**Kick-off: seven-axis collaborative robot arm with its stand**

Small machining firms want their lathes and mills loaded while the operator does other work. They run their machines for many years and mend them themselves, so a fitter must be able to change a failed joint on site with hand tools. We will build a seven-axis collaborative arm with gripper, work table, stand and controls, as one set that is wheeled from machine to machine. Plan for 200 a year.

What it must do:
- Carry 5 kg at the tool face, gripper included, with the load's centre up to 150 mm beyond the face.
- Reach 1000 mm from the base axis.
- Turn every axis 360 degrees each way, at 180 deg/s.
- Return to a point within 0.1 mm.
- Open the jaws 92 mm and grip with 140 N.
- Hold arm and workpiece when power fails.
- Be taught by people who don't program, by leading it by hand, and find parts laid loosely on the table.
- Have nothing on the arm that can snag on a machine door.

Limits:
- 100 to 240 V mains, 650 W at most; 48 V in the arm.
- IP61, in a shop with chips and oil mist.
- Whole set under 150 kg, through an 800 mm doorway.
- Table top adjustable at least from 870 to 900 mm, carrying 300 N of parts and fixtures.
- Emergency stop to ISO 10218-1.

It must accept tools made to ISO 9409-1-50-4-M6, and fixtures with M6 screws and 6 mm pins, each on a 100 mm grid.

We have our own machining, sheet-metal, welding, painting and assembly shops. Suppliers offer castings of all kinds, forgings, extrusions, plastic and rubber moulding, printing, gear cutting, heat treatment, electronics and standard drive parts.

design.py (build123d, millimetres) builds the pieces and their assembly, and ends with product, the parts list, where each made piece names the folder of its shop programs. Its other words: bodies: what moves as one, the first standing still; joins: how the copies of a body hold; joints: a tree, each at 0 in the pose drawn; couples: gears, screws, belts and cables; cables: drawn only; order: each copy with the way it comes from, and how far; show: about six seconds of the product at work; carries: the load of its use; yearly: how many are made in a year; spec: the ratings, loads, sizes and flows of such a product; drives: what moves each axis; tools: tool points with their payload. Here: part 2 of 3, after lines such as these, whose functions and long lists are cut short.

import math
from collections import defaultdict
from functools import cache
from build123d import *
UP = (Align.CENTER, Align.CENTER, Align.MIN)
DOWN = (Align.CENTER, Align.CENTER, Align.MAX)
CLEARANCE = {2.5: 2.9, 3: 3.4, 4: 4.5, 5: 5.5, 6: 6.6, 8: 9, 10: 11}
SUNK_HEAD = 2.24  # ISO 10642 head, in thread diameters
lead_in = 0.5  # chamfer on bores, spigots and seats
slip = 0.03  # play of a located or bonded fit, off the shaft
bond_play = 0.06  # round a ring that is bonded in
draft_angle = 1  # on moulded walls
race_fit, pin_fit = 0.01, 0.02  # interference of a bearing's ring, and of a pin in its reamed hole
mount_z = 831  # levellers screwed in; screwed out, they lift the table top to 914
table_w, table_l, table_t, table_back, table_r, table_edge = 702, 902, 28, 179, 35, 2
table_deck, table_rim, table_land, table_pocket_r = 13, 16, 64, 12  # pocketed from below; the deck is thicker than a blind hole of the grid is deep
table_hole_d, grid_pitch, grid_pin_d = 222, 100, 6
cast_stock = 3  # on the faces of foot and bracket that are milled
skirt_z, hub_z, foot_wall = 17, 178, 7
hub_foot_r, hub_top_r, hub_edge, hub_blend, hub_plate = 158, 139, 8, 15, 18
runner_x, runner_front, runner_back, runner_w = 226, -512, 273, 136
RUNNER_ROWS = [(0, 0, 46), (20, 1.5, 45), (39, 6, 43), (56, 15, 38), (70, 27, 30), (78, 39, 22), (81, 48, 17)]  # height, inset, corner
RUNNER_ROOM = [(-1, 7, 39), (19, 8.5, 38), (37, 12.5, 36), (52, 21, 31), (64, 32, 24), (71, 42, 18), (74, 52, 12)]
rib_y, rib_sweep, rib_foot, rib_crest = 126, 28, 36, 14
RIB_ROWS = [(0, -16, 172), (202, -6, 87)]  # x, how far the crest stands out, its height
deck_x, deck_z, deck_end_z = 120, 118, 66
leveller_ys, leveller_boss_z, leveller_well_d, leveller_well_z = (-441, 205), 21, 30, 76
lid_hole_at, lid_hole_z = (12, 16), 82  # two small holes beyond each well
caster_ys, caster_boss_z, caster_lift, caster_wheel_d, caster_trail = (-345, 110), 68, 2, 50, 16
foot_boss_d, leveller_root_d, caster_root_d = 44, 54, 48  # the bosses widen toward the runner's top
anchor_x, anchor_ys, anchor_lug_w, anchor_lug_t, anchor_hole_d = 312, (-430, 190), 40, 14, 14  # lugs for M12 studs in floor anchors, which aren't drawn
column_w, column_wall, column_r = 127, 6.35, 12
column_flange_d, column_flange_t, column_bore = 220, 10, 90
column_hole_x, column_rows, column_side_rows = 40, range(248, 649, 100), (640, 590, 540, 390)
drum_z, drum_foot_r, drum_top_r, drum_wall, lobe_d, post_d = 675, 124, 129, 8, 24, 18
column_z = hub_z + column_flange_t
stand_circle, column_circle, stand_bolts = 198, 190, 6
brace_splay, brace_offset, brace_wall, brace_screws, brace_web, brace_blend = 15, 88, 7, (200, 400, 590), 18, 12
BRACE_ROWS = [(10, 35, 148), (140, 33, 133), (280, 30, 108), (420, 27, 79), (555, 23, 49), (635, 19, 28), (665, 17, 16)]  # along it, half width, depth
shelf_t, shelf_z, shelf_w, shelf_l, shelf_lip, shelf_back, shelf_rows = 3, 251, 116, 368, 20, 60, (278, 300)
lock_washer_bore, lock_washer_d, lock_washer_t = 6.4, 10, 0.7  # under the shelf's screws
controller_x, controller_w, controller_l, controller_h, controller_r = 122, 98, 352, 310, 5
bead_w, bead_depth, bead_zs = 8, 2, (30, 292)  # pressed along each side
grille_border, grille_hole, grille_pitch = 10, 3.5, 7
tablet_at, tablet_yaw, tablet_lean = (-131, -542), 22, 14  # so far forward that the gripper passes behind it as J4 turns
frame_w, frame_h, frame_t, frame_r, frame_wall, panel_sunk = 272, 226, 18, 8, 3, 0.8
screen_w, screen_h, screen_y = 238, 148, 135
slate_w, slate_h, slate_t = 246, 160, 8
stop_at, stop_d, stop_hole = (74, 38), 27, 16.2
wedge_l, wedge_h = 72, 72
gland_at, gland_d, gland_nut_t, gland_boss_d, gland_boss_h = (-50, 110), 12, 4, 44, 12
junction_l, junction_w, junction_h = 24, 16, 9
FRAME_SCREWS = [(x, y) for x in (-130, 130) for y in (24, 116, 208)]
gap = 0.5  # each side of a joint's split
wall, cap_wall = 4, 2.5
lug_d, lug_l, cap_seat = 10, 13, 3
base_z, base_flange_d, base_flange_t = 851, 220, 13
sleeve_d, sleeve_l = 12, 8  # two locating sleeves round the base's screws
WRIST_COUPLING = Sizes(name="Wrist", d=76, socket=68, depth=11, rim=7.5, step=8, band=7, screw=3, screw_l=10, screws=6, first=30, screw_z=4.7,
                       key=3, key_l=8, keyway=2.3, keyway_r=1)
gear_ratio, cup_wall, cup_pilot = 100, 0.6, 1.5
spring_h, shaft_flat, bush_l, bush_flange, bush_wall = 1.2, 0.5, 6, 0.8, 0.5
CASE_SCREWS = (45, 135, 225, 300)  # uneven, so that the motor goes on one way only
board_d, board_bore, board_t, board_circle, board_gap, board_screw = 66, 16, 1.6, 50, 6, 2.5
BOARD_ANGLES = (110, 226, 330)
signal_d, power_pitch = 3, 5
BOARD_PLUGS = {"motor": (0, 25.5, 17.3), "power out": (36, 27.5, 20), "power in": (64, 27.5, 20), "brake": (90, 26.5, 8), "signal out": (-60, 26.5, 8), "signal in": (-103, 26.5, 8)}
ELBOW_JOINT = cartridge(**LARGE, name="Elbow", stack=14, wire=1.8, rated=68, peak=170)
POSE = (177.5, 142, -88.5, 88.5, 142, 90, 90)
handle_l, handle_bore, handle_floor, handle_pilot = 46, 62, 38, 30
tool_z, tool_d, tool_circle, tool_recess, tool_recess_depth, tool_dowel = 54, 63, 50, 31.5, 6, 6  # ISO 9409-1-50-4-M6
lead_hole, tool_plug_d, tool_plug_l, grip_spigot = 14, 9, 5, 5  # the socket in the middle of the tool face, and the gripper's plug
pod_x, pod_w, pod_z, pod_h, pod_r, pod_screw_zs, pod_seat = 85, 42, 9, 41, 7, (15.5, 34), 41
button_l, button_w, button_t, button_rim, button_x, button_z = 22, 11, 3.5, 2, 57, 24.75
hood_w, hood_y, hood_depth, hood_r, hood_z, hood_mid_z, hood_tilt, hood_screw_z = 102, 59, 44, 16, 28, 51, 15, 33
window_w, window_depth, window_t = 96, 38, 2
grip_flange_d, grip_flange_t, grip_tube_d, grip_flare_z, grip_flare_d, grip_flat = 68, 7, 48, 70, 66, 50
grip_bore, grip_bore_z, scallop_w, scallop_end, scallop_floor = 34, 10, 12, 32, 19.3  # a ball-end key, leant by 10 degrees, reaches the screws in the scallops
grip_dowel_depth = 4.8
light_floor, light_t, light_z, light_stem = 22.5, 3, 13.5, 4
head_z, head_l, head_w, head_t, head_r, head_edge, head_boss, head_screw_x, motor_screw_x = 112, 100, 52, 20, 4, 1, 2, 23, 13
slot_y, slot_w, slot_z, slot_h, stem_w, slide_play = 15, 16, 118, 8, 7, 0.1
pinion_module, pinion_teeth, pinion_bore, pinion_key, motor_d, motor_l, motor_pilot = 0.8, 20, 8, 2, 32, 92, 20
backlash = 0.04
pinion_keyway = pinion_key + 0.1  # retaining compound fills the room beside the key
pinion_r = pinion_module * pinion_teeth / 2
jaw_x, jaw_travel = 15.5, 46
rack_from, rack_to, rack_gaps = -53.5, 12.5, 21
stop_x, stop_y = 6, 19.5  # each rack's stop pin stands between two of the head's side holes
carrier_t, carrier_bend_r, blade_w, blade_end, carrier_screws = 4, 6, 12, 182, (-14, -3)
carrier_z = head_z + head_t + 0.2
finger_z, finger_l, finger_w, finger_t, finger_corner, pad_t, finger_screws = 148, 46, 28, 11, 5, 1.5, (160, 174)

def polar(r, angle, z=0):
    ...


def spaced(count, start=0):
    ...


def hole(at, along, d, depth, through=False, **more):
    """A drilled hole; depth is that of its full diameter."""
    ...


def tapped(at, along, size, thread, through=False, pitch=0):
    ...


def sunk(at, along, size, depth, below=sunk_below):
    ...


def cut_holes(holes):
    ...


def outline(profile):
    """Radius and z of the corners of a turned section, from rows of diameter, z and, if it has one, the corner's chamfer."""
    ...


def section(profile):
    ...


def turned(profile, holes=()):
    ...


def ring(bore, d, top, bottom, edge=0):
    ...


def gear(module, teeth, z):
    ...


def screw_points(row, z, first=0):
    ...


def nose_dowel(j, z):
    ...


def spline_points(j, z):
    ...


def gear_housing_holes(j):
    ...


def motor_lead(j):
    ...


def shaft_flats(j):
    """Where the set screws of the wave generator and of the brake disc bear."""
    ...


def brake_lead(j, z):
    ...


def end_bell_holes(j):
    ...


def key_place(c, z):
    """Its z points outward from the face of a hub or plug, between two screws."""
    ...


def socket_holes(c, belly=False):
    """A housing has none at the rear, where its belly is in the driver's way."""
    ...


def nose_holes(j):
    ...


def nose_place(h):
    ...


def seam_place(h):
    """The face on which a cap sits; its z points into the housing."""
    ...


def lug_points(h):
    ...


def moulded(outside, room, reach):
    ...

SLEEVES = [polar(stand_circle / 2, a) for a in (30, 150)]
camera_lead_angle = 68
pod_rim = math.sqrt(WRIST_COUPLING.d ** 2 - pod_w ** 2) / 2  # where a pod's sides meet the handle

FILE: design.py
BUTTON_PLACES = [*(Pos(pod_rim, side * pod_w / 2, button_z) * Rot(0, 0, -side * draft_angle) * Pos(button_x - pod_rim) * Rot(-side * 90, 0, 0) for side in (1, -1)),
                 Plane((pod_x, 0, button_z), x_dir=(0, 1, 0), z_dir=(1, 0, 0)).location]


def button_hole(place, out=0):
    with BuildPart() as part:
        with BuildSketch(place * Pos(0, 0, -button_t)):
            SlotOverall(button_l - 2 * button_rim + 0.4, button_w - 2 * button_rim + 0.4)
        extrude(amount=button_t + out)
    return part.part


def pod_bodies():
    """A pod's outside, its hollow, and all that lies clear of the handle."""
    def body(inset):
        with BuildPart() as part:
            with BuildSketch(Plane.YZ.offset(pod_rim)):
                with Locations((0, pod_z + pod_h / 2)):
                    RectangleRounded(pod_w - 2 * inset, pod_h - 2 * inset, pod_r + 1.2 - inset)
            extrude(amount=pod_x - pod_rim - inset, taper=draft_angle)
            fillet(part.edges().group_by(Axis.X)[-1], pod_r - 1 - inset)
        return part.part

    seats, length = Locations(*(Pos(pod_seat, 0, z) * Rot(0, 90, 0) for z in pod_screw_zs)), pod_x - pod_seat
    with BuildPart() as outside:
        add(body(0))
        with seats:
            Cone(3, 3.45, length, align=UP, mode=Mode.SUBTRACT)
    with BuildPart() as room:
        add(body(cap_wall))
        with seats, Locations((0, 0, -10)):
            Cone(4.6, 5.2, length + 10, align=UP, mode=Mode.SUBTRACT)
        with seats:
            Cylinder(1.8, 9, align=DOWN)
        add(button_hole(BUTTON_PLACES[2]))
    with BuildPart() as reach:
        with Locations((pod_rim, 0, button_z)):
            Box(200, 200, 200, align=(Align.MIN, Align.CENTER, Align.CENTER))
        Cylinder(WRIST_COUPLING.d / 2, 400, mode=Mode.SUBTRACT)
    return outside.part, room.part, reach.part


def make_pod():
    with BuildPart() as part:
        add(moulded(*pod_bodies()))
        add([button_hole(place, 1) for place in BUTTON_PLACES[:2]], mode=Mode.SUBTRACT)
    return part.part


def make_button():
    with BuildPart() as part:
        with BuildSketch():
            SlotOverall(button_l, button_w)
        extrude(amount=1)
        chamfer(part.edges().group_by(Axis.Z)[-1], 0.6)
        with BuildSketch():
            SlotOverall(button_l - 2 * button_rim, button_w - 2 * button_rim)
        extrude(amount=0.2 - button_t)
    return part.part


window_place = Pos(0, hood_y, hood_mid_z) * Rot(-hood_tilt, 0, 0)
camera_place = Pos(0, hood_y + 4, hood_z + 2.5)


def make_hood():
    """The camera's hood; its window looks down and a little ahead."""
    with BuildPart() as part:
        with BuildSketch(Plane.XY.offset(hood_z)):
            with Locations((0, hood_y)):
                RectangleRounded(hood_w, hood_depth, hood_r)
        extrude(amount=hood_depth)
        fillet(part.edges().group_by(Axis.Z)[0], 3)
        split(bisect_by=Plane(window_place), keep=Keep.BOTTOM)
        with Locations((0, 24, hood_z)):
            Box(46, 22, handle_l - hood_z - 2, align=(Align.CENTER, Align.MIN, Align.MIN))
        Cylinder(WRIST_COUPLING.d / 2, 4 * hood_z, mode=Mode.SUBTRACT)
        with BuildSketch(Plane.XY.offset(camera_place.position.Z)):
            with Locations((0, hood_y)):
                RectangleRounded(window_w - 6, window_depth - 6, hood_r - 6)
            with Locations((0, hood_y - 15)):
                Rectangle(9, 16, mode=Mode.SUBTRACT)
        extrude(amount=hood_depth, mode=Mode.SUBTRACT)
        with BuildSketch(window_place):
            RectangleRounded(window_w + 0.5, window_depth + 0.5, hood_r - 3)
        extrude(amount=window_t, both=True, mode=Mode.SUBTRACT)
        r = WRIST_COUPLING.d / 2
        cut_holes([hole((0, r, hood_screw_z), (0, 1, 0), 2.8, 14.5, True), hole(polar(r, camera_lead_angle, hood_screw_z + 1), polar(1, camera_lead_angle), 6, 12, True)])
    return part.part


def window_sketch():
    with BuildSketch() as sketch:
        RectangleRounded(window_w, window_depth, hood_r - 3)
    return sketch.sketch


def make_window():
    with BuildPart() as part:
        extrude(window_sketch(), window_t)
    return part.part


def make_camera():
    with BuildPart() as part:
        Box(64, 20, 6, align=UP)
        Cylinder(7, 13, align=UP)
        with Locations((-22, 0, 0), (22, 0, 0)):
            Cylinder(4, 9, align=UP)
    return part.part


# ================================================================ gripper: z = 0 is the tool face, the jaws slide along X
def flare_arc():
    """Start, a point between and end of the flare, which leaves the tube at a tangent; radius and z."""
    rise, length = (grip_flare_d - grip_tube_d) / 2, head_z - grip_flare_z
    r = (rise ** 2 + length ** 2) / (2 * rise)
    return [(grip_tube_d / 2 + r - math.sqrt(r * r - s * s), grip_flare_z + s) for s in (0, length / 2, length)], r


def gripper_body_profile():
    """From the flare's rim through the bore and round the flange to the flare's start."""
    spigot = tool_recess - slip
    return [(grip_flare_d, head_z), (grip_bore, head_z, lead_in), (grip_bore, grip_bore_z), (lead_hole, grip_bore_z), (lead_hole, -grip_spigot, lead_in), (spigot, -grip_spigot, lead_in),
            (spigot, 0), (grip_flange_d, 0, lead_in), (grip_flange_d, grip_flange_t, 1), (grip_tube_d, grip_flange_t), (grip_tube_d, grip_flare_z)]


def gripper_body_holes():
    return [*(hole(polar(tool_circle / 2, a), (0, 0, 1), CLEARANCE[6], grip_flange_t, True) for a in spaced(4, 45)),
            hole((tool_circle / 2, 0, 0), (0, 0, 1), tool_dowel - pin_fit, grip_dowel_depth, reamed=True),
            hole((0, light_floor, light_z), (0, -1, 0), light_stem + 0.1, light_floor - grip_bore / 2 + 0.3, True),
            *(tapped((x, 0, head_z), (0, 0, -1), 4, 11.5) for x in (-head_screw_x, head_screw_x))]


def scallop_sketch():
    """Room for a screw's head, seen from outside: x across, y along the tube."""
    with BuildSketch() as sketch:
        with Locations((0, grip_flange_t)):
            Rectangle(scallop_w, scallop_end - grip_flange_t, align=(Align.CENTER, Align.MIN))
        fillet(sketch.vertices().group_by(Axis.Y)[-1], scallop_w / 2 - 0.5)
        fillet(sketch.vertices().group_by(Axis.Y)[0], 2.1)
    return sketch.sketch


def scallop_plane(angle, floor=scallop_floor):
    return Plane(polar(floor, angle), x_dir=polar(1, angle + 90), z_dir=polar(1, angle))


def make_gripper_body():
    with BuildPart() as part:
        with BuildSketch(Plane.XZ):
            with BuildLine():
                Polyline(*outline(gripper_body_profile()))
                ThreePointArc(*flare_arc()[0])
            make_face()
        revolve(axis=Axis.Z)
        with Locations(*((0, side * (grip_flat / 2 + 10), grip_flare_z) for side in (1, -1))):
            Box(grip_flare_d, 20, head_z, align=UP, mode=Mode.SUBTRACT)
        for side in (*map(scallop_plane, spaced(4, 45)), scallop_plane(90, light_floor)):
            extrude(side * scallop_sketch(), grip_tube_d, dir=side.z_dir, mode=Mode.SUBTRACT)
        cut_holes(gripper_body_holes())
    return part.part


def make_gripper_light():
    """The status light, on a flat beside the flange; x and y as in a scallop."""
    with BuildPart() as part:
        extrude(offset(scallop_sketch(), -0.3, mode=Mode.PRIVATE), light_t)
        fillet(part.edges().group_by(Axis.Z)[-1], 1.2)
        with Locations((0, light_z)):
            Cylinder(light_stem / 2, light_floor - grip_bore / 2, align=DOWN)
        with Locations((0, light_z, light_t)):
            Cylinder(1.2, 1, align=DOWN, mode=Mode.SUBTRACT)
        with Locations((0, scallop_end - scallop_w / 2 - 1, light_t - 1.8)):
            Sphere(2.8, arc_size1=0, align=UP)
    return part.part


def make_gripper_plug():
    """It goes home in the tool face's socket as the gripper is put on its spigot and dowel."""
    seat, tip = lead_hole - bond_play, -tool_recess_depth - tool_plug_l + 0.3
    return turned([(0, grip_bore_z), (seat, grip_bore_z, lead_in), (seat, -grip_spigot), (tool_plug_d, -grip_spigot), (tool_plug_d, tip, lead_in), (0, tip)])


def gripper_head_holes():
    under, up, down = head_z + head_t, (0, 0, -1), (0, 0, 1)
    return [*(sunk((x, 0, under), up, 4, head_t) for x in (-head_screw_x, head_screw_x)),
            *(sunk((x, 0, under), up, 3, head_t + head_boss) for x in (-motor_screw_x, motor_screw_x)),
            *(hole((side * stop_x, -side * stop_y, head_z), down, 3 - pin_fit, slot_z - head_z, True, reamed=True) for side in (1, -1)),
            *(tapped((x, side * head_w / 2, head_z + 3.3), (0, -side, 0), 2.5, 2.5) for x in range(-40, 41, 20) for side in (1, -1))]


def make_gripper_head():
    with BuildPart() as part:
        with BuildSketch(Plane.XY.offset(head_z)):
            RectangleRounded(head_l, head_w, head_r)
        extrude(amount=head_t)
        chamfer(part.edges().filter_by(Plane.XY), head_edge)
        with Locations((0, 0, head_z)):
            Cylinder((grip_bore - slip) / 2, head_boss, align=DOWN)
        with Locations((0, 0, slot_z + slot_h)):
            Cylinder(motor_pilot / 2, head_t, align=DOWN, mode=Mode.SUBTRACT)
        with Locations((0, slot_y, slot_z), (0, -slot_y, slot_z)):
            Box(head_l, slot_w, slot_h, align=UP, mode=Mode.SUBTRACT)
            Box(head_l, stem_w, head_t, align=UP, mode=Mode.SUBTRACT)
        cut_holes(gripper_head_holes())
    return part.part


def gearmotor_threads():
    return [hole((x, 0, head_z - head_boss), (0, 0, -1), 3, 9.5, True) for x in (-motor_screw_x, motor_screw_x)]


def make_gearmotor():
    face, bore = head_z - head_boss, pinion_bore + 0.05
    return turned([(0, face - motor_l), (motor_d, face - motor_l, 1), (motor_d, face), (motor_pilot - slip, face), (motor_pilot - slip, face + 3, 0.3), (bore, face + 3),
                   (bore, face - 8), (pinion_bore + 6, face - 8), (pinion_bore + 6, face - 12.1), (0, face - 12.1)], gearmotor_threads())


def make_gearmotor_shaft():
    face, end = head_z - head_boss, slot_z + slot_h - 0.5
    with BuildPart() as part:
        revolve(section([(0, face - 12.05), (pinion_bore + 5.9, face - 12.05), (pinion_bore + 5.9, face - 8.05), (pinion_bore, face - 8.05), (pinion_bore, end, 0.3), (0, end)]), Axis.Z)
        with Locations((0, 0, end - 0.5)):
            Box(pinion_bore / 2 + 0.8, pinion_key - 0.02, slot_h, align=(Align.MIN, Align.CENTER, Align.MAX))
    return part.part


pinion_top, pinion_end = slot_z - 2, slot_z + slot_h - 0.4


def make_pinion():
    with BuildPart() as part:
        extrude(gear(pinion_module, pinion_teeth, pinion_top), pinion_end - pinion_top, dir=(0, 0, 1))
        with BuildSketch(Plane.XY.offset(pinion_top)):
            Circle((pinion_bore + slip) / 2)
            Rectangle(pinion_bore / 2 + 1, pinion_keyway, align=(Align.MIN, Align.CENTER))
        extrude(amount=pinion_end - pinion_top, mode=Mode.SUBTRACT)
    return part.part


# Rack, carrier and finger: x = 0 is the face that grips
rack_top, rack_under = slot_z + slide_play / 2, slot_z + slot_h - slide_play / 2
rack_tips, rack_back = pinion_module - pinion_r, 0.3 - slot_y - slot_w / 2
rack_pitch = math.pi * pinion_module


def rack_holes():
    return [tapped((x, -slot_y, carrier_z), (0, 0, -1), 3, 6) for x in carrier_screws]


def stop_groove():
    with BuildSketch(Plane.XY.offset(rack_top)) as sketch:
        with Locations((stop_x - jaw_travel / 2, -stop_y)):
            SlotOverall(jaw_travel + 3.1, 3.4)
    return sketch.sketch


def make_rack():
    lean, mid, length = math.tan(math.radians(20)), (rack_from + rack_to) / 2, rack_to - rack_from
    half, root = rack_pitch / 4 + backlash / 2, 1.25 * pinion_module
    with BuildPart() as part:
        with Locations((mid, rack_back, rack_top)):
            Box(length, rack_tips - rack_back, rack_under - rack_top, align=(Align.CENTER, Align.MIN, Align.MIN))
        with Locations((mid, -slot_y, rack_top)):
            Box(length, stem_w - slide_play, carrier_z - rack_top, align=UP)
        with BuildSketch(Plane.XY.offset(rack_top)):
            with Locations(*(((1 - k) * rack_pitch, -pinion_r) for k in range(rack_gaps + 1))):
                Polygon((root * lean - half, -root), (half - root * lean, -root), (half + root * lean, root), (-half - root * lean, root), align=None)
        extrude(amount=slot_h, mode=Mode.SUBTRACT)
        extrude(stop_groove(), 2.5, mode=Mode.SUBTRACT)
        cut_holes(rack_holes())
    return part.part


finger_back = pad_t + finger_t
carrier_bend_x, carrier_bend_z, carrier_edge = finger_back - carrier_t - carrier_bend_r, carrier_z + carrier_t + carrier_bend_r, -slot_y - 4.5
carrier_w = -carrier_edge - 0.5  # the two feet pass each other


def carrier_foot():
    with BuildSketch() as sketch:
        with Locations((carrier_bend_x, carrier_edge)):
            Rectangle(carrier_bend_x - carrier_screws[0] + 5, carrier_w, align=(Align.MAX, Align.MIN))
    return sketch.sketch


def carrier_blade():
    """x runs down from the end of the bend."""
    half, tip, shoulder = blade_w / 2, blade_end - carrier_bend_z, finger_z - carrier_bend_z - 0.5
    with BuildSketch() as sketch:
        inner = carrier_edge + carrier_w
        Polygon((0, carrier_edge), (shoulder - 1, carrier_edge), (shoulder, -half), (tip - half, -half), (tip - half, half), (shoulder, half), (2, inner), (0, inner), align=None)
        with Locations((tip - half, 0)):
            Circle(half)
    return sketch.sketch


def carrier_holes():
    return [*(sunk((finger_back, 0, z), (-1, 0, 0), 3, carrier_t) for z in finger_screws),
            *(hole((x, -slot_y, carrier_z), (0, 0, 1), CLEARANCE[3], carrier_t, True) for x in carrier_screws)]


def make_carrier():
    with BuildPart() as part:
        extrude(Pos(0, 0, carrier_z) * carrier_foot(), carrier_t, dir=(0, 0, 1))
        with BuildSketch(Plane.YZ.offset(carrier_bend_x)):
            with Locations((carrier_edge, carrier_z)):
                Rectangle(carrier_w, carrier_t, align=Align.MIN)
        revolve(axis=Axis((carrier_bend_x, 0, carrier_bend_z), (0, -1, 0)), revolution_arc=90)
        extrude(Plane((finger_back, 0, carrier_bend_z), x_dir=(0, 0, 1), z_dir=(-1, 0, 0)) * carrier_blade(), carrier_t, dir=(-1, 0, 0))
        cut_holes(carrier_holes())
    return part.part


finger_place = Plane((pad_t, 0, finger_z + finger_l), x_dir=(0, 0, -1), z_dir=(1, 0, 0)).location


def finger_sketch():
    """x runs up from the finger's tip."""
    with BuildSketch() as sketch:
        Rectangle(finger_l, finger_w, align=(Align.MIN, Align.CENTER))
        chamfer(sketch.vertices(), finger_corner)
    return sketch.sketch


def blade_recess():
    with BuildSketch(Plane.XY.offset(finger_t)) as sketch:
        with Locations((finger_z + finger_l - blade_end - 0.2 + finger_l / 2, 0)):
            SlotOverall(finger_l, blade_w + 0.3)
    return sketch.sketch


def finger_holes():
    return [tapped((finger_z + finger_l - z, 0, finger_t - carrier_t), (0, 0, -1), 3, finger_t - carrier_t, True) for z in finger_screws]


def make_finger():
    with BuildPart() as part:
        extrude(finger_sketch(), finger_t)
        extrude(blade_recess(), -carrier_t, mode=Mode.SUBTRACT)
        cut_holes(finger_holes())
    return part.part


def make_finger_pad():
    with BuildPart() as part:
        extrude(finger_sketch(), pad_t)
    return part.part


# ================================================================ stand
LEVELLERS = [(x, y) for x in (-runner_x, runner_x) for y in leveller_ys]
CASTERS = [(x, y) for x in (-runner_x, runner_x) for y in caster_ys]
ANCHORS = [(x, y) for x in (-anchor_x, anchor_x) for y in anchor_ys]


def rib_line(x):
    return rib_y + abs(x) * math.tan(math.radians(rib_sweep))


def runners(rows):
    with BuildPart() as part:
        for z, inset, corner in rows:
            with BuildSketch(Plane.XY.offset(skirt_z + z)):
                RectangleRounded(runner_w - 2 * inset, runner_back - runner_front - 2 * inset, corner)
        loft()
    return [Pos(x, (runner_front + runner_back) / 2) * part.part for x in (-runner_x, runner_x)]


def deck(lower, wide_below, wide_above, bottom):
    """The sloping deck between the ribs, from the hub down to both runners."""
    waist = lambda more, z: Wire.make_polygon([(x, side * (rib_line(x) + more), z) for side in (1, -1) for x in (side * runner_x, 0, -side * runner_x)])
    with BuildPart() as part:
        with BuildSketch(Plane.XZ):
            side = [(runner_x - 1, bottom), (runner_x - 1, deck_end_z - lower), (deck_x, deck_z - lower)]
            Polygon(*side, *((-x, z) for x, z in side[::-1]), align=None)
        extrude(amount=runner_back, both=True)
        add(Solid.make_loft([waist(wide_below, bottom), waist(wide_above, deck_z)]), mode=Mode.INTERSECT)
    return part.part


def rib():
    """One of four, from the hub down to a runner, with a round crest."""
    def across(x, out, top):
        at = lambda w, z: Vector(x, rib_line(x) + w, z)
        crest = [at(out + p.X, top - rib_crest + p.Y) for p in (polar(rib_crest, a) for a in (20, 90, 160))]
        return Wire([Edge.make_three_point_arc(*crest), *Wire.make_polygon([crest[2], at(-1.5 * rib_foot, skirt_z), at(rib_foot, skirt_z), crest[0]], close=False).edges()])
    return Solid.make_loft([across(*row) for row in RIB_ROWS])


@cache
def foot_bodies():
    """The casting's outside and its hollow."""
    with BuildPart() as room:
        add(runners(RUNNER_ROOM))
        add(deck(foot_wall + 1, rib_foot - foot_wall - 2, -15, skirt_z - 1))
        with Locations((0, 0, skirt_z - 1)):
            Cone(hub_foot_r - foot_wall - 1, hub_top_r - foot_wall + 1, hub_z - hub_plate - skirt_z + 1, align=UP)
        for points, z, root in ((LEVELLERS, leveller_boss_z, leveller_root_d), (CASTERS, caster_boss_z - cast_stock, caster_root_d)):
            with Locations(*((x, y, z) for x, y in points)):
                Cone(foot_boss_d / 2 - 3 + z / 20, root / 2, 100 - z, align=UP, mode=Mode.SUBTRACT)
    with BuildPart() as part:
        with Locations((0, 0, skirt_z)):
            Cone(hub_foot_r, hub_top_r, hub_z - 2 - skirt_z, align=UP)
        fillet(part.edges().group_by(Axis.Z)[-1], hub_edge)
        add(deck(0, -8, -9, skirt_z))
        fillet([e for e in part.edges(Select.NEW) if e.center().Z > skirt_z + 1], hub_blend)
        with Locations((0, 0, hub_z - 3)):
            Cone(column_flange_d / 2 + 6, column_flange_d / 2 + 4, 3 + cast_stock, align=UP)
        add(runners(RUNNER_ROWS))
        front = rib()
        add([Rot(0, 0, turn) * side for side in (front, mirror(front, Plane.YZ, mode=Mode.PRIVATE)) for turn in (0, 180)])
        with BuildSketch(Plane.XY.offset(skirt_z)):
            for x, y in ANCHORS:
                SlotCenterPoint((math.copysign(runner_x + runner_w / 2, x), y), (x, y), anchor_lug_w)
        extrude(amount=anchor_lug_t, taper=2 * draft_angle)
    return part.part, room.part


def foot_holes():
    return [*(tapped(polar(column_circle / 2, a, hub_z), (0, 0, -1), 10, hub_plate, True) for a in spaced(stand_bolts, 30)),
            *(tapped((x, y, leveller_boss_z), (0, 0, 1), 16, leveller_well_z - leveller_boss_z, True) for x, y in LEVELLERS),
            *(tapped((x, y, caster_boss_z), (0, 0, 1), 10, 17) for x, y in CASTERS),
            *(hole((x, y, skirt_z + anchor_lug_t), (0, 0, -1), anchor_hole_d, anchor_lug_t, True) for x, y in ANCHORS)]


def lid_holes():
    return [(x + side * lid_hole_at[0], y + math.copysign(lid_hole_at[1], y)) for x, y in LEVELLERS for side in (1, -1)]


def make_foot():
    outside, room = foot_bodies()
    with BuildPart() as part:
        add(outside)
        add(room, mode=Mode.SUBTRACT)
        split(bisect_by=Plane.XY.offset(hub_z), keep=Keep.BOTTOM)
        with Locations(*((x, y, caster_boss_z) for x, y in CASTERS)):
            Cylinder(foot_boss_d / 2 + 2, cast_stock + 1, align=DOWN, mode=Mode.SUBTRACT)
        with Locations(*((x, y, leveller_well_z) for x, y in LEVELLERS)):
            Cylinder(leveller_well_d / 2, 40, align=UP, mode=Mode.SUBTRACT)
        with Locations(*((x, y, lid_hole_z) for x, y in lid_holes())):
            Cylinder(2.5, 30, align=UP, mode=Mode.SUBTRACT)
        cut_holes(foot_holes())
    return part.part


def make_leveller():
    top = leveller_well_z + 16
    with BuildPart() as part:
        revolve(section([(0, top), (16, top, 1), (16, 13), (26, 11), (56, 6), (56, 0, 1), (0, 0)]), Axis.Z)
        with BuildSketch(Plane.XY.offset(top)):
            RegularPolygon(4, 6, major_radius=False)
        extrude(amount=-8, mode=Mode.SUBTRACT)
    return part.part


caster_axle = Pos(0, caster_trail, caster_lift + caster_wheel_d / 2) * Rot(0, 90, 0)


def make_caster_fork():
    with BuildPart() as part:
        revolve(section([(0, caster_boss_z + 15), (10, caster_boss_z + 15, 1), (10, caster_boss_z), (30, caster_boss_z), (42, caster_boss_z - 6), (42, caster_boss_z - 13), (0, caster_boss_z - 13)]), Axis.Z)
        axle = caster_axle.position.Z
        for x in (-14, 11.5):
            with BuildSketch(Plane.YZ.offset(x)):
                Polygon((-15, caster_boss_z - 12), (caster_trail - 7, axle - 7), (caster_trail + 7, axle - 7), (15, caster_boss_z - 12), align=None)
            extrude(amount=2.5, dir=(1, 0, 0))
        with Locations(caster_axle):
            Cylinder(4, 28)
    return part.part


def make_caster_wheel():
    return turned([(8.1, 11), (caster_wheel_d, 11, 3), (caster_wheel_d, -11, 3), (8.1, -11)])


def column_holes():
    faces = [(a, z) for a in (90, 270) for z in column_rows] + [(a, z) for a in (0, 180) for z in (*column_side_rows, *shelf_rows)]
    return [tapped(polar(column_w / 2, a, z) + polar(side * column_hole_x, a + 90), -polar(1, a), 6, column_wall, True) for a, z in faces for side in (1, -1)]


def make_column():
    with BuildPart() as part:
        with BuildSketch(Plane.XY.offset(column_z)):
            RectangleRounded(column_w, column_w, column_r)
            RectangleRounded(column_w - 2 * column_wall, column_w - 2 * column_wall, column_r - column_wall, mode=Mode.SUBTRACT)
        extrude(amount=drum_z - column_z)
        cut_holes(column_holes())
    return part.part


def column_flange_sketch():
    with BuildSketch() as sketch:
        Circle(column_flange_d / 2)
        Circle(column_bore / 2, mode=Mode.SUBTRACT)
    return sketch.sketch


def column_flange_holes():
    return [sunk(polar(column_circle / 2, a, column_flange_t), (0, 0, -1), 10, column_flange_t) for a in spaced(stand_bolts, 30)]


def make_column_flange():
    with BuildPart() as part:
        extrude(column_flange_sketch(), column_flange_t)
        cut_holes(column_flange_holes())
    return part.part


BRACES = [Rot(0, 0, side * brace_splay - 90) * Pos(0, side * brace_offset) for side in (1, -1)]  # x runs along a brace


def brace_points(z, xs=brace_screws):
    return [(place * Pos(x, 0, z)).position for place in BRACES for x in xs]


def brace(place, inset=0):
    """One arm of the bracket: a trough that is open to the table."""
    def trough(x, half, depth):
        half, depth, top = half - inset, depth - inset, mount_z + cast_stock
        with BuildSketch(Plane.YZ.offset(x)) as sketch:
            Polygon((half, top), (-half, top), (-0.72 * half, mount_z - depth), (0.72 * half, mount_z - depth), align=None)
            fillet(sketch.vertices().group_by(Axis.Y)[0], min(0.6 * half, 0.6 * depth))
        return sketch.sketch.faces()[0].outer_wire()
    rows = BRACE_ROWS[:-1] if inset else BRACE_ROWS
    return place * Solid.make_loft([trough(*row) for row in rows])


@cache
def bracket_bodies():
    """The casting's outside, the drum's hollow between its lobes, and the braces' troughs between their webs."""
    top = mount_z + cast_stock
    with BuildPart() as troughs:
        add([brace(place, brace_wall) for place in BRACES])
        with Locations((0, 0, drum_z)):
            Cone(drum_foot_r + 1, drum_top_r + 1, top - drum_z + 1, align=UP, mode=Mode.SUBTRACT)
        with Locations(*(place * Pos(x, 0, top) for place in BRACES for x in brace_screws)):
            Box(brace_web, 100, 400, mode=Mode.SUBTRACT)
    with BuildPart() as room:
        with Locations((0, 0, drum_z)):
            Cone(drum_foot_r - drum_wall - 4, drum_top_r - drum_wall + 1, top - drum_z, align=UP)
        for a in spaced(stand_bolts, 30):
            for z, circle, width in ((drum_z, column_circle, lobe_d + 4), (top, stand_circle, lobe_d - 2)):
                with BuildSketch(Plane.XY.offset(z)):
                    SlotCenterPoint(polar(drum_top_r, a), polar(circle / 2, a), width)
            loft(mode=Mode.SUBTRACT)
    with BuildPart() as part:
        with Locations((0, 0, drum_z)):
            Cone(drum_foot_r, drum_top_r, top - drum_z, align=UP)
        fillet(part.edges().group_by(Axis.Z)[0], 5)
        add([brace(place) for place in BRACES])
        fillet([e for e in part.edges(Select.NEW) if e.center().Z < mount_z], brace_blend)
    return part.part, room.part, troughs.part


def bracket_holes():
    down, tips = (0, 0, -1), brace_points(mount_z, brace_screws[-1:])
    return [*(tapped(polar(stand_circle / 2, a, base_z), down, 8, 25) for a in spaced(stand_bolts, 30)),
            *(hole(at + Vector(0, 0, base_z), down, sleeve_d - pin_fit, sleeve_l / 2 + 0.7, reamed=True) for at in SLEEVES),
            *(tapped(at, down, 8, 15) for at in brace_points(mount_z, brace_screws[:-1])), *(tapped(at, down, 8, 43, True) for at in tips),
            *(tapped(polar(column_circle / 2, a, drum_z + column_flange_t), (0, 0, 1), 10, 23) for a in spaced(stand_bolts, 30))]


def make_bracket():
    outside, *hollows = bracket_bodies()
    with BuildPart() as part:
        add(outside)
        add(hollows, mode=Mode.SUBTRACT)
        split(bisect_by=Plane.XY.offset(mount_z), keep=Keep.BOTTOM)
        with Locations(*(polar(stand_circle / 2, a, mount_z) for a in spaced(stand_bolts, 30))):
            Cylinder(post_d / 2, base_z - mount_z, align=UP)
        with Locations((0, 0, drum_z)):
            Cylinder(column_flange_d / 2 + 0.5, column_flange_t, align=UP, mode=Mode.SUBTRACT)
        cut_holes(bracket_holes())
    return part.part


table_mid = table_back - table_l / 2


def table_sketch():
    with BuildSketch() as sketch:
        with Locations((0, table_mid)):
            RectangleRounded(table_w, table_l, table_r)
        Circle(table_hole_d / 2, mode=Mode.SUBTRACT)
    return sketch.sketch


def table_pockets():
    """All of the underside but the rim and the lands that lie on the bracket."""
    with BuildSketch() as sketch:
        with Locations((0, table_mid)):
            Rectangle(table_w - 2 * table_rim, table_l - 2 * table_rim)
        Circle(drum_top_r, mode=Mode.SUBTRACT)
        with Locations(*BRACES, Rot(0, 0, 90)):
            Rectangle(table_l, table_land, align=(Align.MIN, Align.CENTER), mode=Mode.SUBTRACT)
        offset(amount=-table_pocket_r, kind=Kind.INTERSECTION)
        offset(amount=table_pocket_r)
    return sketch.sketch


def table_grid(shift, blind=False):
    """Points of the grid that lie over a pocket, clear of its walls; or, for blind holes, the others that are clear of the base's hole."""
    def clear(x, y):
        beside = min(abs((place.inverse() * Pos(x, y)).position.Y) for place in BRACES) if y < 0 else abs(x)
        return math.hypot(x, y) > drum_top_r + 10 and beside > table_land / 2 + 8
    xs = [x + shift for x in range(-300, 301 - shift, grid_pitch)]
    return [(x, y - shift) for x in xs for y in range(-650 + 2 * shift, 151, grid_pitch)
            if clear(x, y - shift) != blind and math.hypot(x, y - shift) > table_hole_d / 2 + 6]


def table_holes():
    down = (0, 0, -1)
    return [*(tapped((x, y, table_t), down, 6, table_deck, True) for x, y in table_grid(0)),
            *(hole((x, y, table_t), down, grid_pin_d, table_deck, True, reamed=True) for x, y in table_grid(grid_pitch // 2)),
            *(tapped((x, y, table_t), down, 6, 7.5) for x, y in table_grid(0, True)),
            *(hole((x, y, table_t), down, grid_pin_d, 9, reamed=True) for x, y in table_grid(grid_pitch // 2, True)),
            *(sunk(at, down, 8, table_t, 0.3) for at in brace_points(table_t))]


def make_table():
    with BuildPart() as part:
        extrude(table_sketch(), table_t)
        chamfer(part.faces().sort_by(Axis.Z)[-1].outer_wire().edges(), table_edge)
        extrude(table_pockets(), table_t - table_deck, dir=(0, 0, 1), mode=Mode.SUBTRACT)
        cut_holes(table_holes())
    return part.part


# The shelf's flanges: the way each faces, half the floor's size that way, its length, its height
SHELF_FLANGES = [(90, shelf_l / 2, shelf_w - 6 * shelf_t, shelf_lip), (270, shelf_l / 2, shelf_w - 6 * shelf_t, shelf_lip),
                 (0, shelf_w / 2, shelf_l - 6 * shelf_t, shelf_lip), (180, shelf_w / 2, shelf_l - 6 * shelf_t, shelf_back)]


def make_shelf():
    bend = 2 * shelf_t
    with BuildPart() as part:
        Box(shelf_w - 2 * bend, shelf_l - 2 * bend, shelf_t, align=UP)
        for angle, reach, length, height in SHELF_FLANGES:
            with BuildSketch(Plane(Rot(0, 0, angle) * Plane.XZ.location)):
                with Locations((reach - bend, bend)):
                    Circle(bend)
                    Circle(shelf_t, mode=Mode.SUBTRACT)
                    Rectangle(bend, bend, align=(Align.MIN, Align.MAX), mode=Mode.INTERSECT)
                with Locations((reach, bend)):
                    Rectangle(shelf_t, height - bend, align=(Align.MAX, Align.MIN))
            extrude(amount=length / 2, both=True)
        cut_holes([hole((-shelf_w / 2, y, z - shelf_z), (1, 0, 0), CLEARANCE[6], shelf_t, True) for y in (-column_hole_x, column_hole_x) for z in shelf_rows])
    return part.part


def make_lock_washer():
    """As pressed flat; its ribs aren't drawn."""
    return turned(ring(lock_washer_bore, lock_washer_d, lock_washer_t, 0))


controller_front = Plane.XZ.offset(controller_l / 2)
power_key_at = (controller_w / 2 - 11, 92)
CONTROLLER_SOCKETS, socket_depth = {"mains": 60, "tablet": 110, "arm": 160}, 14  # heights at its rear


def grille_sketch():
    """The opening in the front, which steps aside for the power key."""
    x, low, high = controller_w / 2 - grille_border, shelf_lip + 5, controller_h - grille_border
    with BuildSketch() as sketch:
        Polygon((-x, low), (x - 16, low), (x - 16, 118), (x, 138), (x, high), (-x, high), align=None)
    return sketch.sketch


def make_controller():
    """Computer, 48 V supply, braking resistor and safety relay in a case of their own; its inside is left out."""
    with BuildPart() as part:
        Box(controller_w, controller_l, controller_h, align=UP)
        fillet(part.edges().filter_by(Axis.Y), controller_r)
        for side in (1, -1):
            with BuildSketch(Plane.YZ.offset(side * controller_w / 2)):
                with Locations(*((0, z) for z in bead_zs)):
                    SlotOverall(controller_l - 28, bead_w)
            extrude(amount=-side * bead_depth, mode=Mode.SUBTRACT)
        extrude(controller_front * grille_sketch(), 3, dir=(0, 1, 0), mode=Mode.SUBTRACT)
        with BuildSketch(controller_front):
            with Locations(power_key_at):
                SlotOverall(28, 10, rotation=90)
        extrude(amount=-3, mode=Mode.SUBTRACT)
        with Locations(*(Pos(0, controller_l / 2, z) * Rot(90, 0, 0) for z in CONTROLLER_SOCKETS.values())):
            Cylinder(11, socket_depth, align=UP, mode=Mode.SUBTRACT)
    return part.part

def make_grille():
    x, step = controller_w / 2 - grille_border - grille_hole, grille_pitch * math.cos(math.radians(30))
    spots = [((k + row % 2 / 2) * grille_pitch, 30 + row * step) for row in range(45) for k in range(-5, 6)]
    holes = [Wire.make_circle(grille_hole / 2, Plane((u, v, 0))) for u, v in spots if -x <= u <= min(x, max(x - 16, x + 0.8 * (v - 140)))]
    with BuildPart() as part:
        extrude(Face(grille_sketch().face().outer_wire(), holes), 2, dir=(0, 0, -1), clean=False)
    return part.part


def make_power_key():
    with BuildPart() as part:
        with BuildSketch(Plane.XY.offset(-3)):
            SlotOverall(28, 10, rotation=90)
        extrude(amount=4)
    return part.part


# ================================================================ tablet: the frame's face is z = 0, its lower edge y = 0
def frame_sketch(z, inset=0):
    with BuildSketch(Plane.XY.offset(z)) as sketch:
        with Locations((0, frame_h / 2)):
            RectangleRounded(frame_w - 2 * inset, frame_h - 2 * inset, frame_r - inset)
    return sketch.sketch


def top_notch():
    with BuildPart() as part:
        with BuildSketch(Plane.XY.offset(-2 * frame_t)):
            with Locations((-12, frame_h + 9.4)):
                Rectangle(80, 20)
        extrude(amount=2 * frame_t + 1, taper=-draft_angle)
    return part.part


def frame_bodies():
    """The frame's outside, its hollow with the openings, and all that lies before its rear edge."""
    with BuildPart() as outside:
        extrude(frame_sketch(-frame_t), frame_t, taper=draft_angle)
        fillet(outside.edges().group_by(Axis.Z)[-1], 3)
        with Locations((0, 34, 0)):
            Box(screen_w, 44, 2 * panel_sunk, mode=Mode.SUBTRACT)
        add(top_notch(), mode=Mode.SUBTRACT)
    with BuildPart() as fence:  # round the tablet, open below for its lead
        with BuildSketch(Plane.XY.offset(-frame_wall)):
            with Locations((0, screen_y)):
                Rectangle(slate_w + 4.6, slate_h + 4.6)
                Rectangle(slate_w + 0.6, slate_h + 0.6, mode=Mode.SUBTRACT)
            with Locations((stop_at[0] - 40, screen_y - slate_h / 2)):
                Rectangle(10, 10, mode=Mode.SUBTRACT)
        extrude(amount=-3)
    with BuildPart() as room:
        extrude(frame_sketch(-frame_t, frame_wall), frame_t - frame_wall, taper=draft_angle)
        add(fence.part, mode=Mode.SUBTRACT)
        with BuildSketch(Plane.XY.offset(-frame_t)):
            for x, y in FRAME_SCREWS:
                SlotCenterPoint((x + math.copysign(4, x), y), (x, y), 5.4)
        extrude(amount=frame_t, taper=-draft_angle, mode=Mode.SUBTRACT)
        with Locations(*((x, y, -frame_t) for x, y in FRAME_SCREWS)):
            Cone(1.25, 1.1, frame_t - frame_wall, align=UP)
        with Locations((0, screen_y, 0)):
            Box(screen_w, screen_h, frame_wall, align=DOWN)
        with Locations((*stop_at, -panel_sunk)):
            Cylinder(stop_hole / 2, frame_wall, align=DOWN)
    return outside.part, room.part, Pos(0, 0, -frame_t) * Box(600, 600, 100, align=UP)


def make_tablet_frame():
    return moulded(*frame_bodies())


frame_rear = -frame_t - frame_wall


def wedge(inset):
    """The prop; its sole lies on the table, and its ends have draft."""
    heel, half = polar(wedge_l, tablet_lean - 90), frame_w / 2 - 2 * frame_r - inset
    with BuildPart() as part:
        with BuildSketch(Plane.YZ):
            sole, slope = (heel.X, frame_rear + heel.Y), (heel.X + 20, frame_rear + heel.Y + 5)
            beyond = lambda y, start: (y + (y - start[0]) / 5, frame_rear + (frame_rear - start[1]) / 5)
            Polygon(sole, slope, beyond(wedge_h, slope), beyond(0, sole), align=None)
            fillet(vertices().sort_by(Axis.Y)[:2], 8)
            if inset:
                offset(amount=-inset, kind=Kind.INTERSECTION)
        extrude(amount=frame_w, both=True)
        with BuildSketch(Plane.XY.offset(-frame_t if inset else frame_rear)):
            Rectangle(2 * half, 2 * frame_h)
        extrude(amount=-2 * wedge_l, taper=2 * draft_angle, mode=Mode.INTERSECT)
    return part.part


def back_bodies():
    """The back's outside, its hollow with the screw holes, and how far it reaches."""
    with BuildPart() as ribs:  # they bear on the tablet
        with BuildSketch(Plane.XY.offset(-frame_t)):
            with Locations(*((x, screen_y + y) for x in (-100, 0, 100) for y in (-45, 60))):
                SlotOverall(20, 2)
        extrude(amount=frame_t - frame_wall - slate_t, taper=draft_angle)
    with BuildPart() as outside:
        extrude(frame_sketch(-frame_t), -frame_wall)
        add([wedge(0), ribs.part])
        with Locations((*gland_at, frame_rear)):
            Cone(gland_boss_d / 2 - 1, gland_boss_d / 2, gland_boss_h, align=DOWN)
        with Locations((-12, frame_h, -frame_t)):
            Box(81, 2, 2 * frame_t, mode=Mode.SUBTRACT)
    with BuildPart() as room:
        add(wedge(frame_wall))
        with Locations(*((x, y, -frame_t) for x, y in FRAME_SCREWS)):
            Cylinder(1.7, frame_wall, align=DOWN)
        with Locations((*gland_at, -frame_t)):
            Cone(gland_boss_d / 2 - frame_wall - 1, gland_boss_d / 2 - frame_wall, gland_boss_h, align=DOWN)
            Cylinder(gland_d / 2 + 0.1, gland_boss_h + frame_wall, align=DOWN)
    return outside.part, room.part, Pos(0, 0, -frame_t) * Box(600, 600, 200, align=DOWN) + ribs.part


def make_tablet_back():
    return moulded(*back_bodies())


def make_tablet():
    with BuildPart() as part:
        with BuildSketch(Plane.XY.offset(-frame_wall)):
            with Locations((0, screen_y)):
                RectangleRounded(slate_w, slate_h, 4)
        extrude(amount=-slate_t)
    return part.part


def make_junction():
    """Here the controller's lead parts: two pairs go on to the stop button, supply and data to the tablet."""
    with BuildPart() as part:
        Box(junction_l, junction_w, junction_h, align=DOWN)
    return part.part


def make_gland():
    return turned([(5, 17), (14, 17, 2.5), (14, 4), (16, 4), (16, 0), (gland_d, 0), (gland_d, -8, 0.5), (5, -8)])


def make_gland_nut():
    return turned(ring(gland_d, 17, -frame_wall, -frame_wall - gland_nut_t))


def make_stop_switch():
    return turned([(8, 2), (21, 2, 0.5), (21, 0), (16, 0), (16, -26, 0.5), (0, -26), (0, -6), (8, -6)])


def make_stop_nut():
    return turned(ring(16, 21, panel_sunk - frame_wall, panel_sunk - frame_wall - 4))


def make_stop_knob():
    return turned([(0, 17), (stop_d, 17, 2), (stop_d, 6), (7.95, 6), (7.95, -2), (0, -2)])


# ================================================================ where each copy stands, what holds it, and how it goes in
PLACES, BODIES, STANDARD = defaultdict(list), defaultdict(list), {}
JOINS, JOINTS, COUPLES, DRIVES, CABLES, ORDER = [], [], [], [], [], []
HERE, FLIP = Location(), Rot(180, 0, 0)
X, Y, Z = Vector(1, 0, 0), Vector(0, 1, 0), Vector(0, 0, 1)
bend_r = 3.15  # of a cable, in diameters
# The harness: colour, its plug, its contact there, its place in the wire tube, and how far it passes beside the motor's lead
CORES = [("grey", "signal", 0, polar(1.2, -135), -8), ("red", "power", power_pitch / 2, polar(1.6, 90), 6), ("black", "power", -power_pitch / 2, polar(1.6, 0), 9)]


def spot(frame, *point):
    return list((frame * Pos(*point)).position)


def way(frame, direction):
    return list((frame * Pos(direction)).position - frame.position)


def put(piece, place, body):
    PLACES[piece].append(place)
    BODIES[body].append(f"{piece}-{len(PLACES[piece])}")
    return BODIES[body][-1]


def copies(piece, shape):
    return [place * shape for place in PLACES[piece]]


def facing(frame, at, out):
    return frame * Plane(Vector(at), z_dir=Vector(out)).location


def screw(standard, d, length, place, body):
    size = f"{d}x{length}" if standard == "TAPPING" else f"M{d}x{length}"
    piece = {"ISO4762": "Cap", "ISO7380": "Button", "ISO10642": "Sunk", "ISO4026": "Set", "TAPPING": "Tapping"}[standard] + f" screw {size}"
    STANDARD[piece] = {"bought": f"{standard} {size}"}
    return put(piece, place, body)


def sunk_screws(holes, length, frame, body):
    """One in each countersunk hole."""
    size = {clearance: d for d, clearance in CLEARANCE.items()}
    return [screw("ISO10642", size[h.d], length, facing(frame, h.at + h.along * (h.sink - SUNK_HEAD * size[h.d]) / 2, -h.along), body) for h in holes if h.sink]


def dowel(d, length, place, body):
    STANDARD[f"Dowel {d}x{length}"] = {"bought": f"ISO2338 {d}x{length}"}
    return put(f"Dowel {d}x{length}", place, body)


def step(what, frame, direction, travel):
    return {"put": what if isinstance(what, list) else [what], "from": way(frame, direction), "travel": travel}


def group(name, first, *steps):
    ORDER.append({"group": name, "steps": [{"put": first if isinstance(first, list) else [first]}, *steps]})
    return "@" + name


def join(kind, one, *others):
    JOINS.extend([one, other, kind] for other in others)


def hinge(name, on, moves, frame, z, **more):
    JOINTS.append({"name": name, "type": "hinge", "on": on, "moves": moves, "at": spot(frame, 0, 0, z), "axis": way(frame, Z), **more})


def lead(body, frame, *points):
    """Points of a cable, each with its heading."""
    return [[body, spot(frame, Vector(at)), way(frame, Vector(heading).normalized())] for at, heading in points]


def cable(d, colour, through):
    CABLES.append({"d": d, "finish": f"{colour} rubber", "through": through})


def bent(d, *corners):
    """A cable's way through corners, each of which is rounded to a little over three diameters."""
    ways = [(b - a).normalized() for a, b in zip(corners, corners[1:])]
    points = [(corners[0], ways[0])]
    for at, before, after in zip(corners[1:], ways, ways[1:]):
        leg = bend_r * d * math.tan(math.radians(before.get_angle(after)) / 2)
        points += [(at - before * leg, before), (at + after * leg, after)]
    return [*points, (corners[-1], ways[-1])]


def plug(j, name, along=0):
    """Where a lead ends in its socket on the board, and where it leaves the mated plug; along: its contact's place along the rim."""
    angle, r, height = BOARD_PLUGS[name]
    at = polar(r, angle, j.board_z - board_t) + polar(along, angle + 90)
    return at - Z * min(10, height - 2), at - Z * height


def loop(start, end):
    """Half a turn of a cable that leaves start downward and comes up at end."""
    low = min(start.Z, end.Z) - (Vector(end.X, end.Y) - Vector(start.X, start.Y)).length / 2
    return [(start, -Z), (Vector((start.X + end.X) / 2, (start.Y + end.Y) / 2, low), Vector(end.X - start.X, end.Y - start.Y)), (end, Z)]


def key_pin(c, frame, z, body):
    """The pin that clocks a coupling, and the step that presses it in."""
    place = frame * key_place(c, z)
    pin = dowel(c.key, c.key_l, place * Pos(0, 0, c.keyway - c.keyway_r - c.key_l), body)
    return pin, step(pin, place, Z, 15)


def build_gear(n, j, frame, out, deeper, body):
    """Gear housing, roller bearing, output ring, both splines and the wire tube. Gives the unit, the flexspline and the wire tube."""
    link, size = f"link {n}", j.family
    shell, output, tube = put(f"{j.front} gear housing", frame, body), put(f"{j.front} output ring", out, link), put(f"{j.name} wire tube", out * deeper, link)
    rollers = [put(f"{j.front} roller bearing outer", frame, body), put(f"{j.front} roller bearing inner", out, link)]
    nose_pin = dowel(j.dowel, j.dowel_l, frame * Pos(nose_dowel(j, j.case_z - j.dowel_l / 2 - 1)), body)
    hub_pin = dowel(j.dowel, j.dowel_l, out * Pos(screw_points(j.hub_screws, j.pilot_z - j.dowel_l / 2 - 1)[0]), link)
    cup, spline = put(f"{size} flexspline", out * deeper, link), put(f"{size} circular spline", frame * deeper, body)
    cup_screws = [screw("ISO4762", *j.cup_screws[1:3], facing(out, at, -Z), link) for at in screw_points(j.cup_screws, j.flex_z - j.boss[2], 0.5)]
    spline_screws = [screw("ISO4762", j.spline_screw, j.spline_screw_l, facing(frame, at, -Z), body) for at in spline_points(j, j.spline_back)]
    output_unit = group(f"output {n}", output, step(hub_pin, frame, Z, 15), step(rollers, frame, Z, 25))
    join("press", shell, nose_pin, rollers[0])
    join("press", output, hub_pin, rollers[1], tube)
    return group(f"gear {n}", shell, step(nose_pin, frame, Z, 15), step(output_unit, frame, Z, 25),
                 *(step(part, frame, -Z, 70) for part in (cup, cup_screws, spline, spline_screws, tube))), cup, tube


def build_motor(n, j, frame, turning, deeper, behind, body):
    """Case, stator, rotor, brake and end bell, with the wave generator in front. Gives the unit, and the wave generator."""
    rotor_body, size, (set_d, set_l) = f"rotor {n}", j.family, j.set_screw
    shaft, magnets = put(f"{j.name} rotor shaft", turning * deeper, rotor_body), put(f"{j.name} motor rotor", turning * deeper, rotor_body)
    front, rear = ([put(f"Bearing {j.ball_name} outer", frame * Pos(0, 0, z), body), put(f"Bearing {j.ball_name} inner", frame * Pos(0, 0, z), rotor_body)] for z in (j.wall_back, j.case_back))
    tail = [put(f"Bearing {j.tube_ball_name} {name}", frame * Pos(0, 0, j.tail_z), holder) for name, holder in (("outer", rotor_body), ("inner", f"link {n}"))]
    tube_seal = put(f"{size} tube seal", turning * Pos(0, 0, j.shaft_z - j.tube_seal[2]) * FLIP, rotor_body)
    wave, disc = put(f"{size} wave generator", turning * deeper, rotor_body), put(f"{size} brake disc", turning * behind, rotor_body)
    wave_screw, disc_screw = (screw("ISO4026", set_d, set_l, facing(turning, flat + X * set_l, X), rotor_body) for flat in shaft_flats(j))
    bell, brake, brake_bush = put(f"{size} end bell", frame * behind, body), put(f"{size} brake magnet", frame * behind, body), put(f"{size} lead bush", frame * Pos(brake_lead(j, j.bell_back)), body)
    bell_unit = group(f"end bell {n}", bell, step(brake_bush, frame, -Z, 15), step(brake, frame, Z, 15), step(sunk_screws(end_bell_holes(j), j.brake_screw_l, frame, body), frame, -Z, 20))
    rotor_unit = group(rotor_body, shaft, step(tube_seal, frame, Z, 10), step(front, frame, Z, 50), *(step(part, frame, -Z, 75) for part in (tail, magnets, disc, rear, bell_unit)),
                       step(disc_screw, turning, X, 30))

    case, stator, motor_bush = put(f"{j.name} case", frame * deeper, body), put(f"{j.name} motor stator", frame * deeper, body), put(f"{size} lead bush", facing(frame, motor_lead(j), -X), body)
    seal, spring = put(f"{size} rotor seal", frame * Pos(0, 0, j.seal_z - j.rotor_seal[2]) * FLIP, body), put(f"{size} wave spring", frame * deeper, body)
    bell_screws = [screw("ISO4762", j.bell_screw, j.bell_screw_l, facing(frame, polar(j.bell_circle / 2, a, j.bell_back), -Z), body) for a in spaced(4, 45)]
    track = put(f"{size} motor encoder ring", turning * behind, rotor_body)
    join("press", shaft, front[1], rear[1], tail[0], tube_seal, track)
    join("press", case, seal)
    join("glue", case, stator, motor_bush)  # retaining compound
    join("glue", shaft, magnets)
    join("glue", bell, brake_bush)
    DRIVES.append({"joint": f"J{n}", "by": [stator, magnets], "rated": j.rated, "peak": j.peak, "speed": 180, "brake": True})
    return group(f"motor {n}", case, step(motor_bush, frame, X, 15), step(seal, frame, Z, 10), *(step(part, frame, -Z, 110) for part in (stator, spring, rotor_unit)),
                 step(bell_screws, frame, -Z, 20), step(track, frame, -Z, 10), step(wave, frame, Z, 30), step(wave_screw, turning, X, 20)), wave


def joint_leads(j, frame, body, link, cores):
    """The leads of motor and brake. Gives each core of the harness as far as the hub's top, with its colour and diameter."""
    end, mouth = plug(j, "motor")
    side, winding, low = max(j.case_d / 2 + bend_r * j.lead, mouth.X + 2 * bend_r * j.lead + 0.2), motor_lead(j).Z, mouth.Z - bend_r * j.lead
    cable(j.lead, "orange", lead(body, frame, *bent(j.lead, end, Vector(mouth.X, 0, low), Vector(side, 0, low), Vector(side, 0, winding), Vector(j.stator_d / 2 - 2.5, 0, winding))))
    (end, mouth), exit_r = plug(j, "brake"), brake_lead(j, 0).Y
    under = [((0, board_d / 2 - 1, j.board_z + 1.7), -Y), ((0, exit_r + 4, j.board_z + 1.7), -Y), ((0, exit_r, j.board_z + 5.7), Z)] if exit_r < board_d / 2 else [((0, exit_r, j.bell_back), Z)]
    for x, colour in ((-0.8, "red"), (0.8, "black")):
        cable(1.3, colour, lead(body, frame * Pos(x), (end, -Z), *loop(mouth, Vector(0, board_d / 2 + 3, mouth.Z)), ((0, board_d / 2 + 3, j.board_z - 2.3), Z), *under, (brake_lead(j, j.bell_z), Z)))
    harness = []
    for colour, name, contact, lane, _ in cores:
        d, (end, mouth) = signal_d if name == "signal" else j.wire, plug(j, f"{name} out", contact)
        rise, fall = (bend_r * d + 0.2, 0) if name == "signal" else (1.5 * bend_r * d, 10)
        way_in = bent(d, end, mouth - Z * rise, lane + Z * (mouth.Z - rise + fall), lane + Z * j.tube_end)
        harness.append((colour, d, lead(body, frame, *way_in) + lead(link, frame, (lane + Z * j.flex_z, Z), (lane + Z * (j.web_z + bush_flange), Z))))
    return harness


def build_joint(n, j, coupling, frame, shell, body, cores=CORES):
    """Joint n as a cartridge, screwed into its casting, with seal and hub. Gives the unit, the output's frame and the start of its harness."""
    link, size, angle = f"link {n}", j.family, POSE[n - 1]
    out, turning = frame * Rot(0, 0, angle), frame * Rot(0, 0, -gear_ratio * angle)
    drawn = ELBOW_JOINT if size == "Large" else j  # shared pieces move back behind a wider roller bearing, and behind a longer stack
    deeper, behind = Pos(0, 0, j.flex_z - drawn.flex_z), Pos(0, 0, j.bell_z - drawn.bell_z)
    gear_unit, cup, tube = build_gear(n, j, frame, out, deeper, body)
    motor_unit, wave = build_motor(n, j, frame, turning, deeper, behind, body)

    case_holes = gear_housing_holes(j)[-len(CASE_SCREWS):]
    case_screws = [step(s, frame, -h.along, 15) for s, h in zip(sunk_screws(case_holes, 10, frame, body), case_holes)]
    track, bushes = put(f"{size} output encoder ring", out * behind, link), [put(f"{size} wire bush", out * end, link) for end in (Pos(0, 0, j.web_z), Pos(0, 0, j.tube_end) * FLIP)]
    spacers = [put("Board spacer", frame * Pos(polar(board_circle / 2, a, j.board_z)), body) for a in BOARD_ANGLES]
    board = put("Drive board", frame * Pos(0, 0, j.board_z) * FLIP, body)
    board_screws = [screw("ISO4762", board_screw, 12, facing(frame, polar(board_circle / 2, a, j.board_z - board_t), -Z), body) for a in BOARD_ANGLES]
    cartridge_unit = group(f"cartridge {n}", gear_unit, step(motor_unit, frame, -Z, 120), *case_screws,
                           *(step(part, frame, -Z, 20) for part in (track, bushes[1], spacers, board, board_screws)))

    seal, hub = put(f"{j.front} lip seal", frame * Pos(0, 0, -gap - lead_in), body), put(f"{coupling.name} hub", out, link)
    pin, pin_step = key_pin(coupling, out, coupling.screw_z, link)
    hub_screws = [screw("ISO4762", *j.hub_screws[1:3], out * Pos(at), link) for at in screw_points(j.hub_screws, j.web_z)[1:]]
    unit = group(f"joint {n}", shell, step(cartridge_unit, frame, -Z, 260), step(sunk_screws(nose_holes(j), j.nose_screws[2], frame, body), frame, Z, 25),
                 step(seal, frame, Z, 15), step(group(f"hub {n}", hub, pin_step, step(bushes[0], frame, Z, 15)), frame, Z, 20), step(hub_screws, frame, Z, 30))
    join("press", shell, seal)
    join("press", hub, pin)
    join("press", tube, track)
    join("glue", tube, bushes[1])
    join("glue", hub, bushes[0])
    hinge(f"J{n}", body, link, frame, j.race_z - j.race[2] / 2, range=[-360, 360])
    hinge(f"rotor {n}", body, f"rotor {n}", frame, j.case_back + j.ball[2] / 2)
    COUPLES.append({"follows": f"rotor {n}", "drive": f"J{n}", "ratio": -gear_ratio, "between": [wave, cup], "unit": True})
    return unit, out, joint_leads(j, frame, body, link, cores)


def couple_up(c, socket, frame, body, belly=False):
    """The radial screws of a coupling, and the band that is sprung over them."""
    holes, band = socket_holes(c, belly), put(f"{c.name} band", frame * Rot(0, 0, 180), body)
    screws = sunk_screws(holes, c.screw_l, frame, body)
    join("clamp", band, socket)
    return [*(step(s, frame, -h.along, 20) for s, h in zip(screws, holes)), {"put": [band], "in_place": "opened"}]


def build_housing(n, h, frame, harness, next_coupling, cores=CORES):
    """A housing on the hub or tube before it, with joint n and its cap."""
    body, place, j = f"link {n - 1}", frame * Pos(0, 0, h.neck), h.joint
    shell, nose = put(f"{h.name} housing", place, body), place * nose_place(h)
    unit, out, onward = build_joint(n, j, next_coupling, nose, shell, body, cores)
    fastening = couple_up(h.coupling, shell, frame, body, belly=True)
    seam = place * seam_place(h)
    screws = [screw("ISO4762", 3, 10, facing(seam, (x, y, -cap_seat), -Z), body) for x, y in lug_points(h)]
    cap, tape = put(f"{h.cap_name} cap", seam, body), put(f"{h.cap_name} cap seal", seam, body)
    join("glue", cap, tape)
    ORDER.extend([step(unit, frame, Z, 40), *fastening, step(group(f"cap {n}", cap, step(tape, seam, Z, 170)), seam, -Z, 170), step(screws, seam, -Z, 40)])
    for (colour, d, through), (_, name, contact, _, aside) in zip(harness, CORES):
        start, (end, mouth) = (nose.inverse() * Pos(through[-1][1])).position, plug(j, f"{name} in", -contact)
        beside, low = Vector(j.case_d / 2 + 4, aside), mouth.Z - bend_r * d - 0.2
        way_in = bent(d, start, start - X * 3.5, beside + Z * start.Z, beside + Z * low, Vector(mouth.X, mouth.Y, low), end)
        cable(d, colour, through + lead(body, nose, *way_in[1:]))
    return out, onward


def build_tube(t, frame, body, harness):
    end = frame * Pos(0, 0, t.length)
    tube, fitting = put(f"{t.name} tube", frame, body), put(f"{t.name} plug", end, body)
    fastening = couple_up(t.coupling, tube, frame, body)
    pins, presses = zip(*(key_pin(t.coupling, end, side * t.coupling.screw_z, body) for side in (1, -1)))
    ORDER.extend([step(group(t.name.lower(), tube, step(group(f"{t.name.lower()} plug", fitting, *presses), frame, Z, 40)), frame, Z, 30), *fastening])
    join("glue", tube, fitting)
    join("press", fitting, *pins)
    slack, onward = X * t.coupling.d / 5, []  # a bow in the harness gives the length that its twisting takes
    for colour, d, through in harness:
        lane = (frame.inverse() * Pos(through[-1][1])).position
        onward.append((colour, d, through + lead(body, frame * Pos(lane.X, lane.Y), (slack + Z * t.length / 3, Z), (Z * 2 * t.length / 3 - slack, Z), (Z * t.length, Z))))
    return end, onward


def build_stand():
    foot = put("Foot", HERE, "stand")
    levellers = [put("Leveller", Pos(x, y), "stand") for x, y in LEVELLERS]
    casters = [[put("Caster fork", Pos(x, y), "stand"), put("Caster wheel", Pos(x, y) * caster_axle, "stand")] for x, y in CASTERS]
    ORDER.append({"put": [group("foot", foot, step(levellers, HERE, -Z, 100), *(step(pair, HERE, -Z, 90) for pair in casters))]})
    column, ends = put("Column", HERE, "stand"), (Pos(0, 0, hub_z), Pos(0, 0, drum_z + column_flange_t) * FLIP)
    flanges = [put("Column flange", end, "stand") for end in ends]
    join("weld", column, *flanges)  # MIG fillets, all round
    post = group("column", column, step(flanges[0], HERE, -Z, 20), step(flanges[1], HERE, Z, 20))

    def bolts(end, length):
        """They go in from beside the column, between its flanges."""
        holes = column_flange_holes()
        return [{"put": [s], "path": [way(end, Z * (length + 5)), way(end, Vector(h.at.X, h.at.Y))]} for s, h in zip(sunk_screws(holes, length, end, "stand"), holes)]

    ORDER.extend([step(post, HERE, Z, 30), *bolts(ends[0], 25), step(put("Bracket", HERE, "stand"), HERE, Z, 30), *bolts(ends[1], 30),
                  step(put("Table", Pos(0, 0, mount_z), "stand"), HERE, Z, 40), step(sunk_screws(table_holes(), 40, Pos(0, 0, mount_z), "stand"), HERE, Z, 50)])
    sleeves = [put("Locating sleeve", Pos(at + Z * base_z), "stand") for at in SLEEVES]
    ORDER.append(step(sleeves, HERE, Z, 15))
    join("press", "Bracket-1", *sleeves)
    shelf = put("Shelf", Pos((column_w + shelf_w) / 2, 0, shelf_z), "stand")
    seats = [facing(HERE, (column_w / 2 + shelf_t, y, z), X) for y in (-column_hole_x, column_hole_x) for z in shelf_rows]
    screws = [group(f"shelf screw {k}", screw("ISO7380", 6, 10, seat * Pos(0, 0, lock_washer_t), "stand"), step(put("Lock washer M6", seat, "stand"), seat, -Z, 15))
              for k, seat in enumerate(seats, 1)]
    cabinet = Pos(controller_x, 0, shelf_z + shelf_t)
    front = cabinet * controller_front.location
    controller = [put("Controller", cabinet, "stand"), put("Controller grille", front * Pos(0, 0, -1), "stand"), put("Controller key", front * Pos(*power_key_at), "stand")]
    ORDER.extend([step(shelf, HERE, X, 30), *(step(pair, HERE, X, 20) for pair in screws), step(controller, HERE, Z, 40)])
    join("rests", controller[0], shelf)
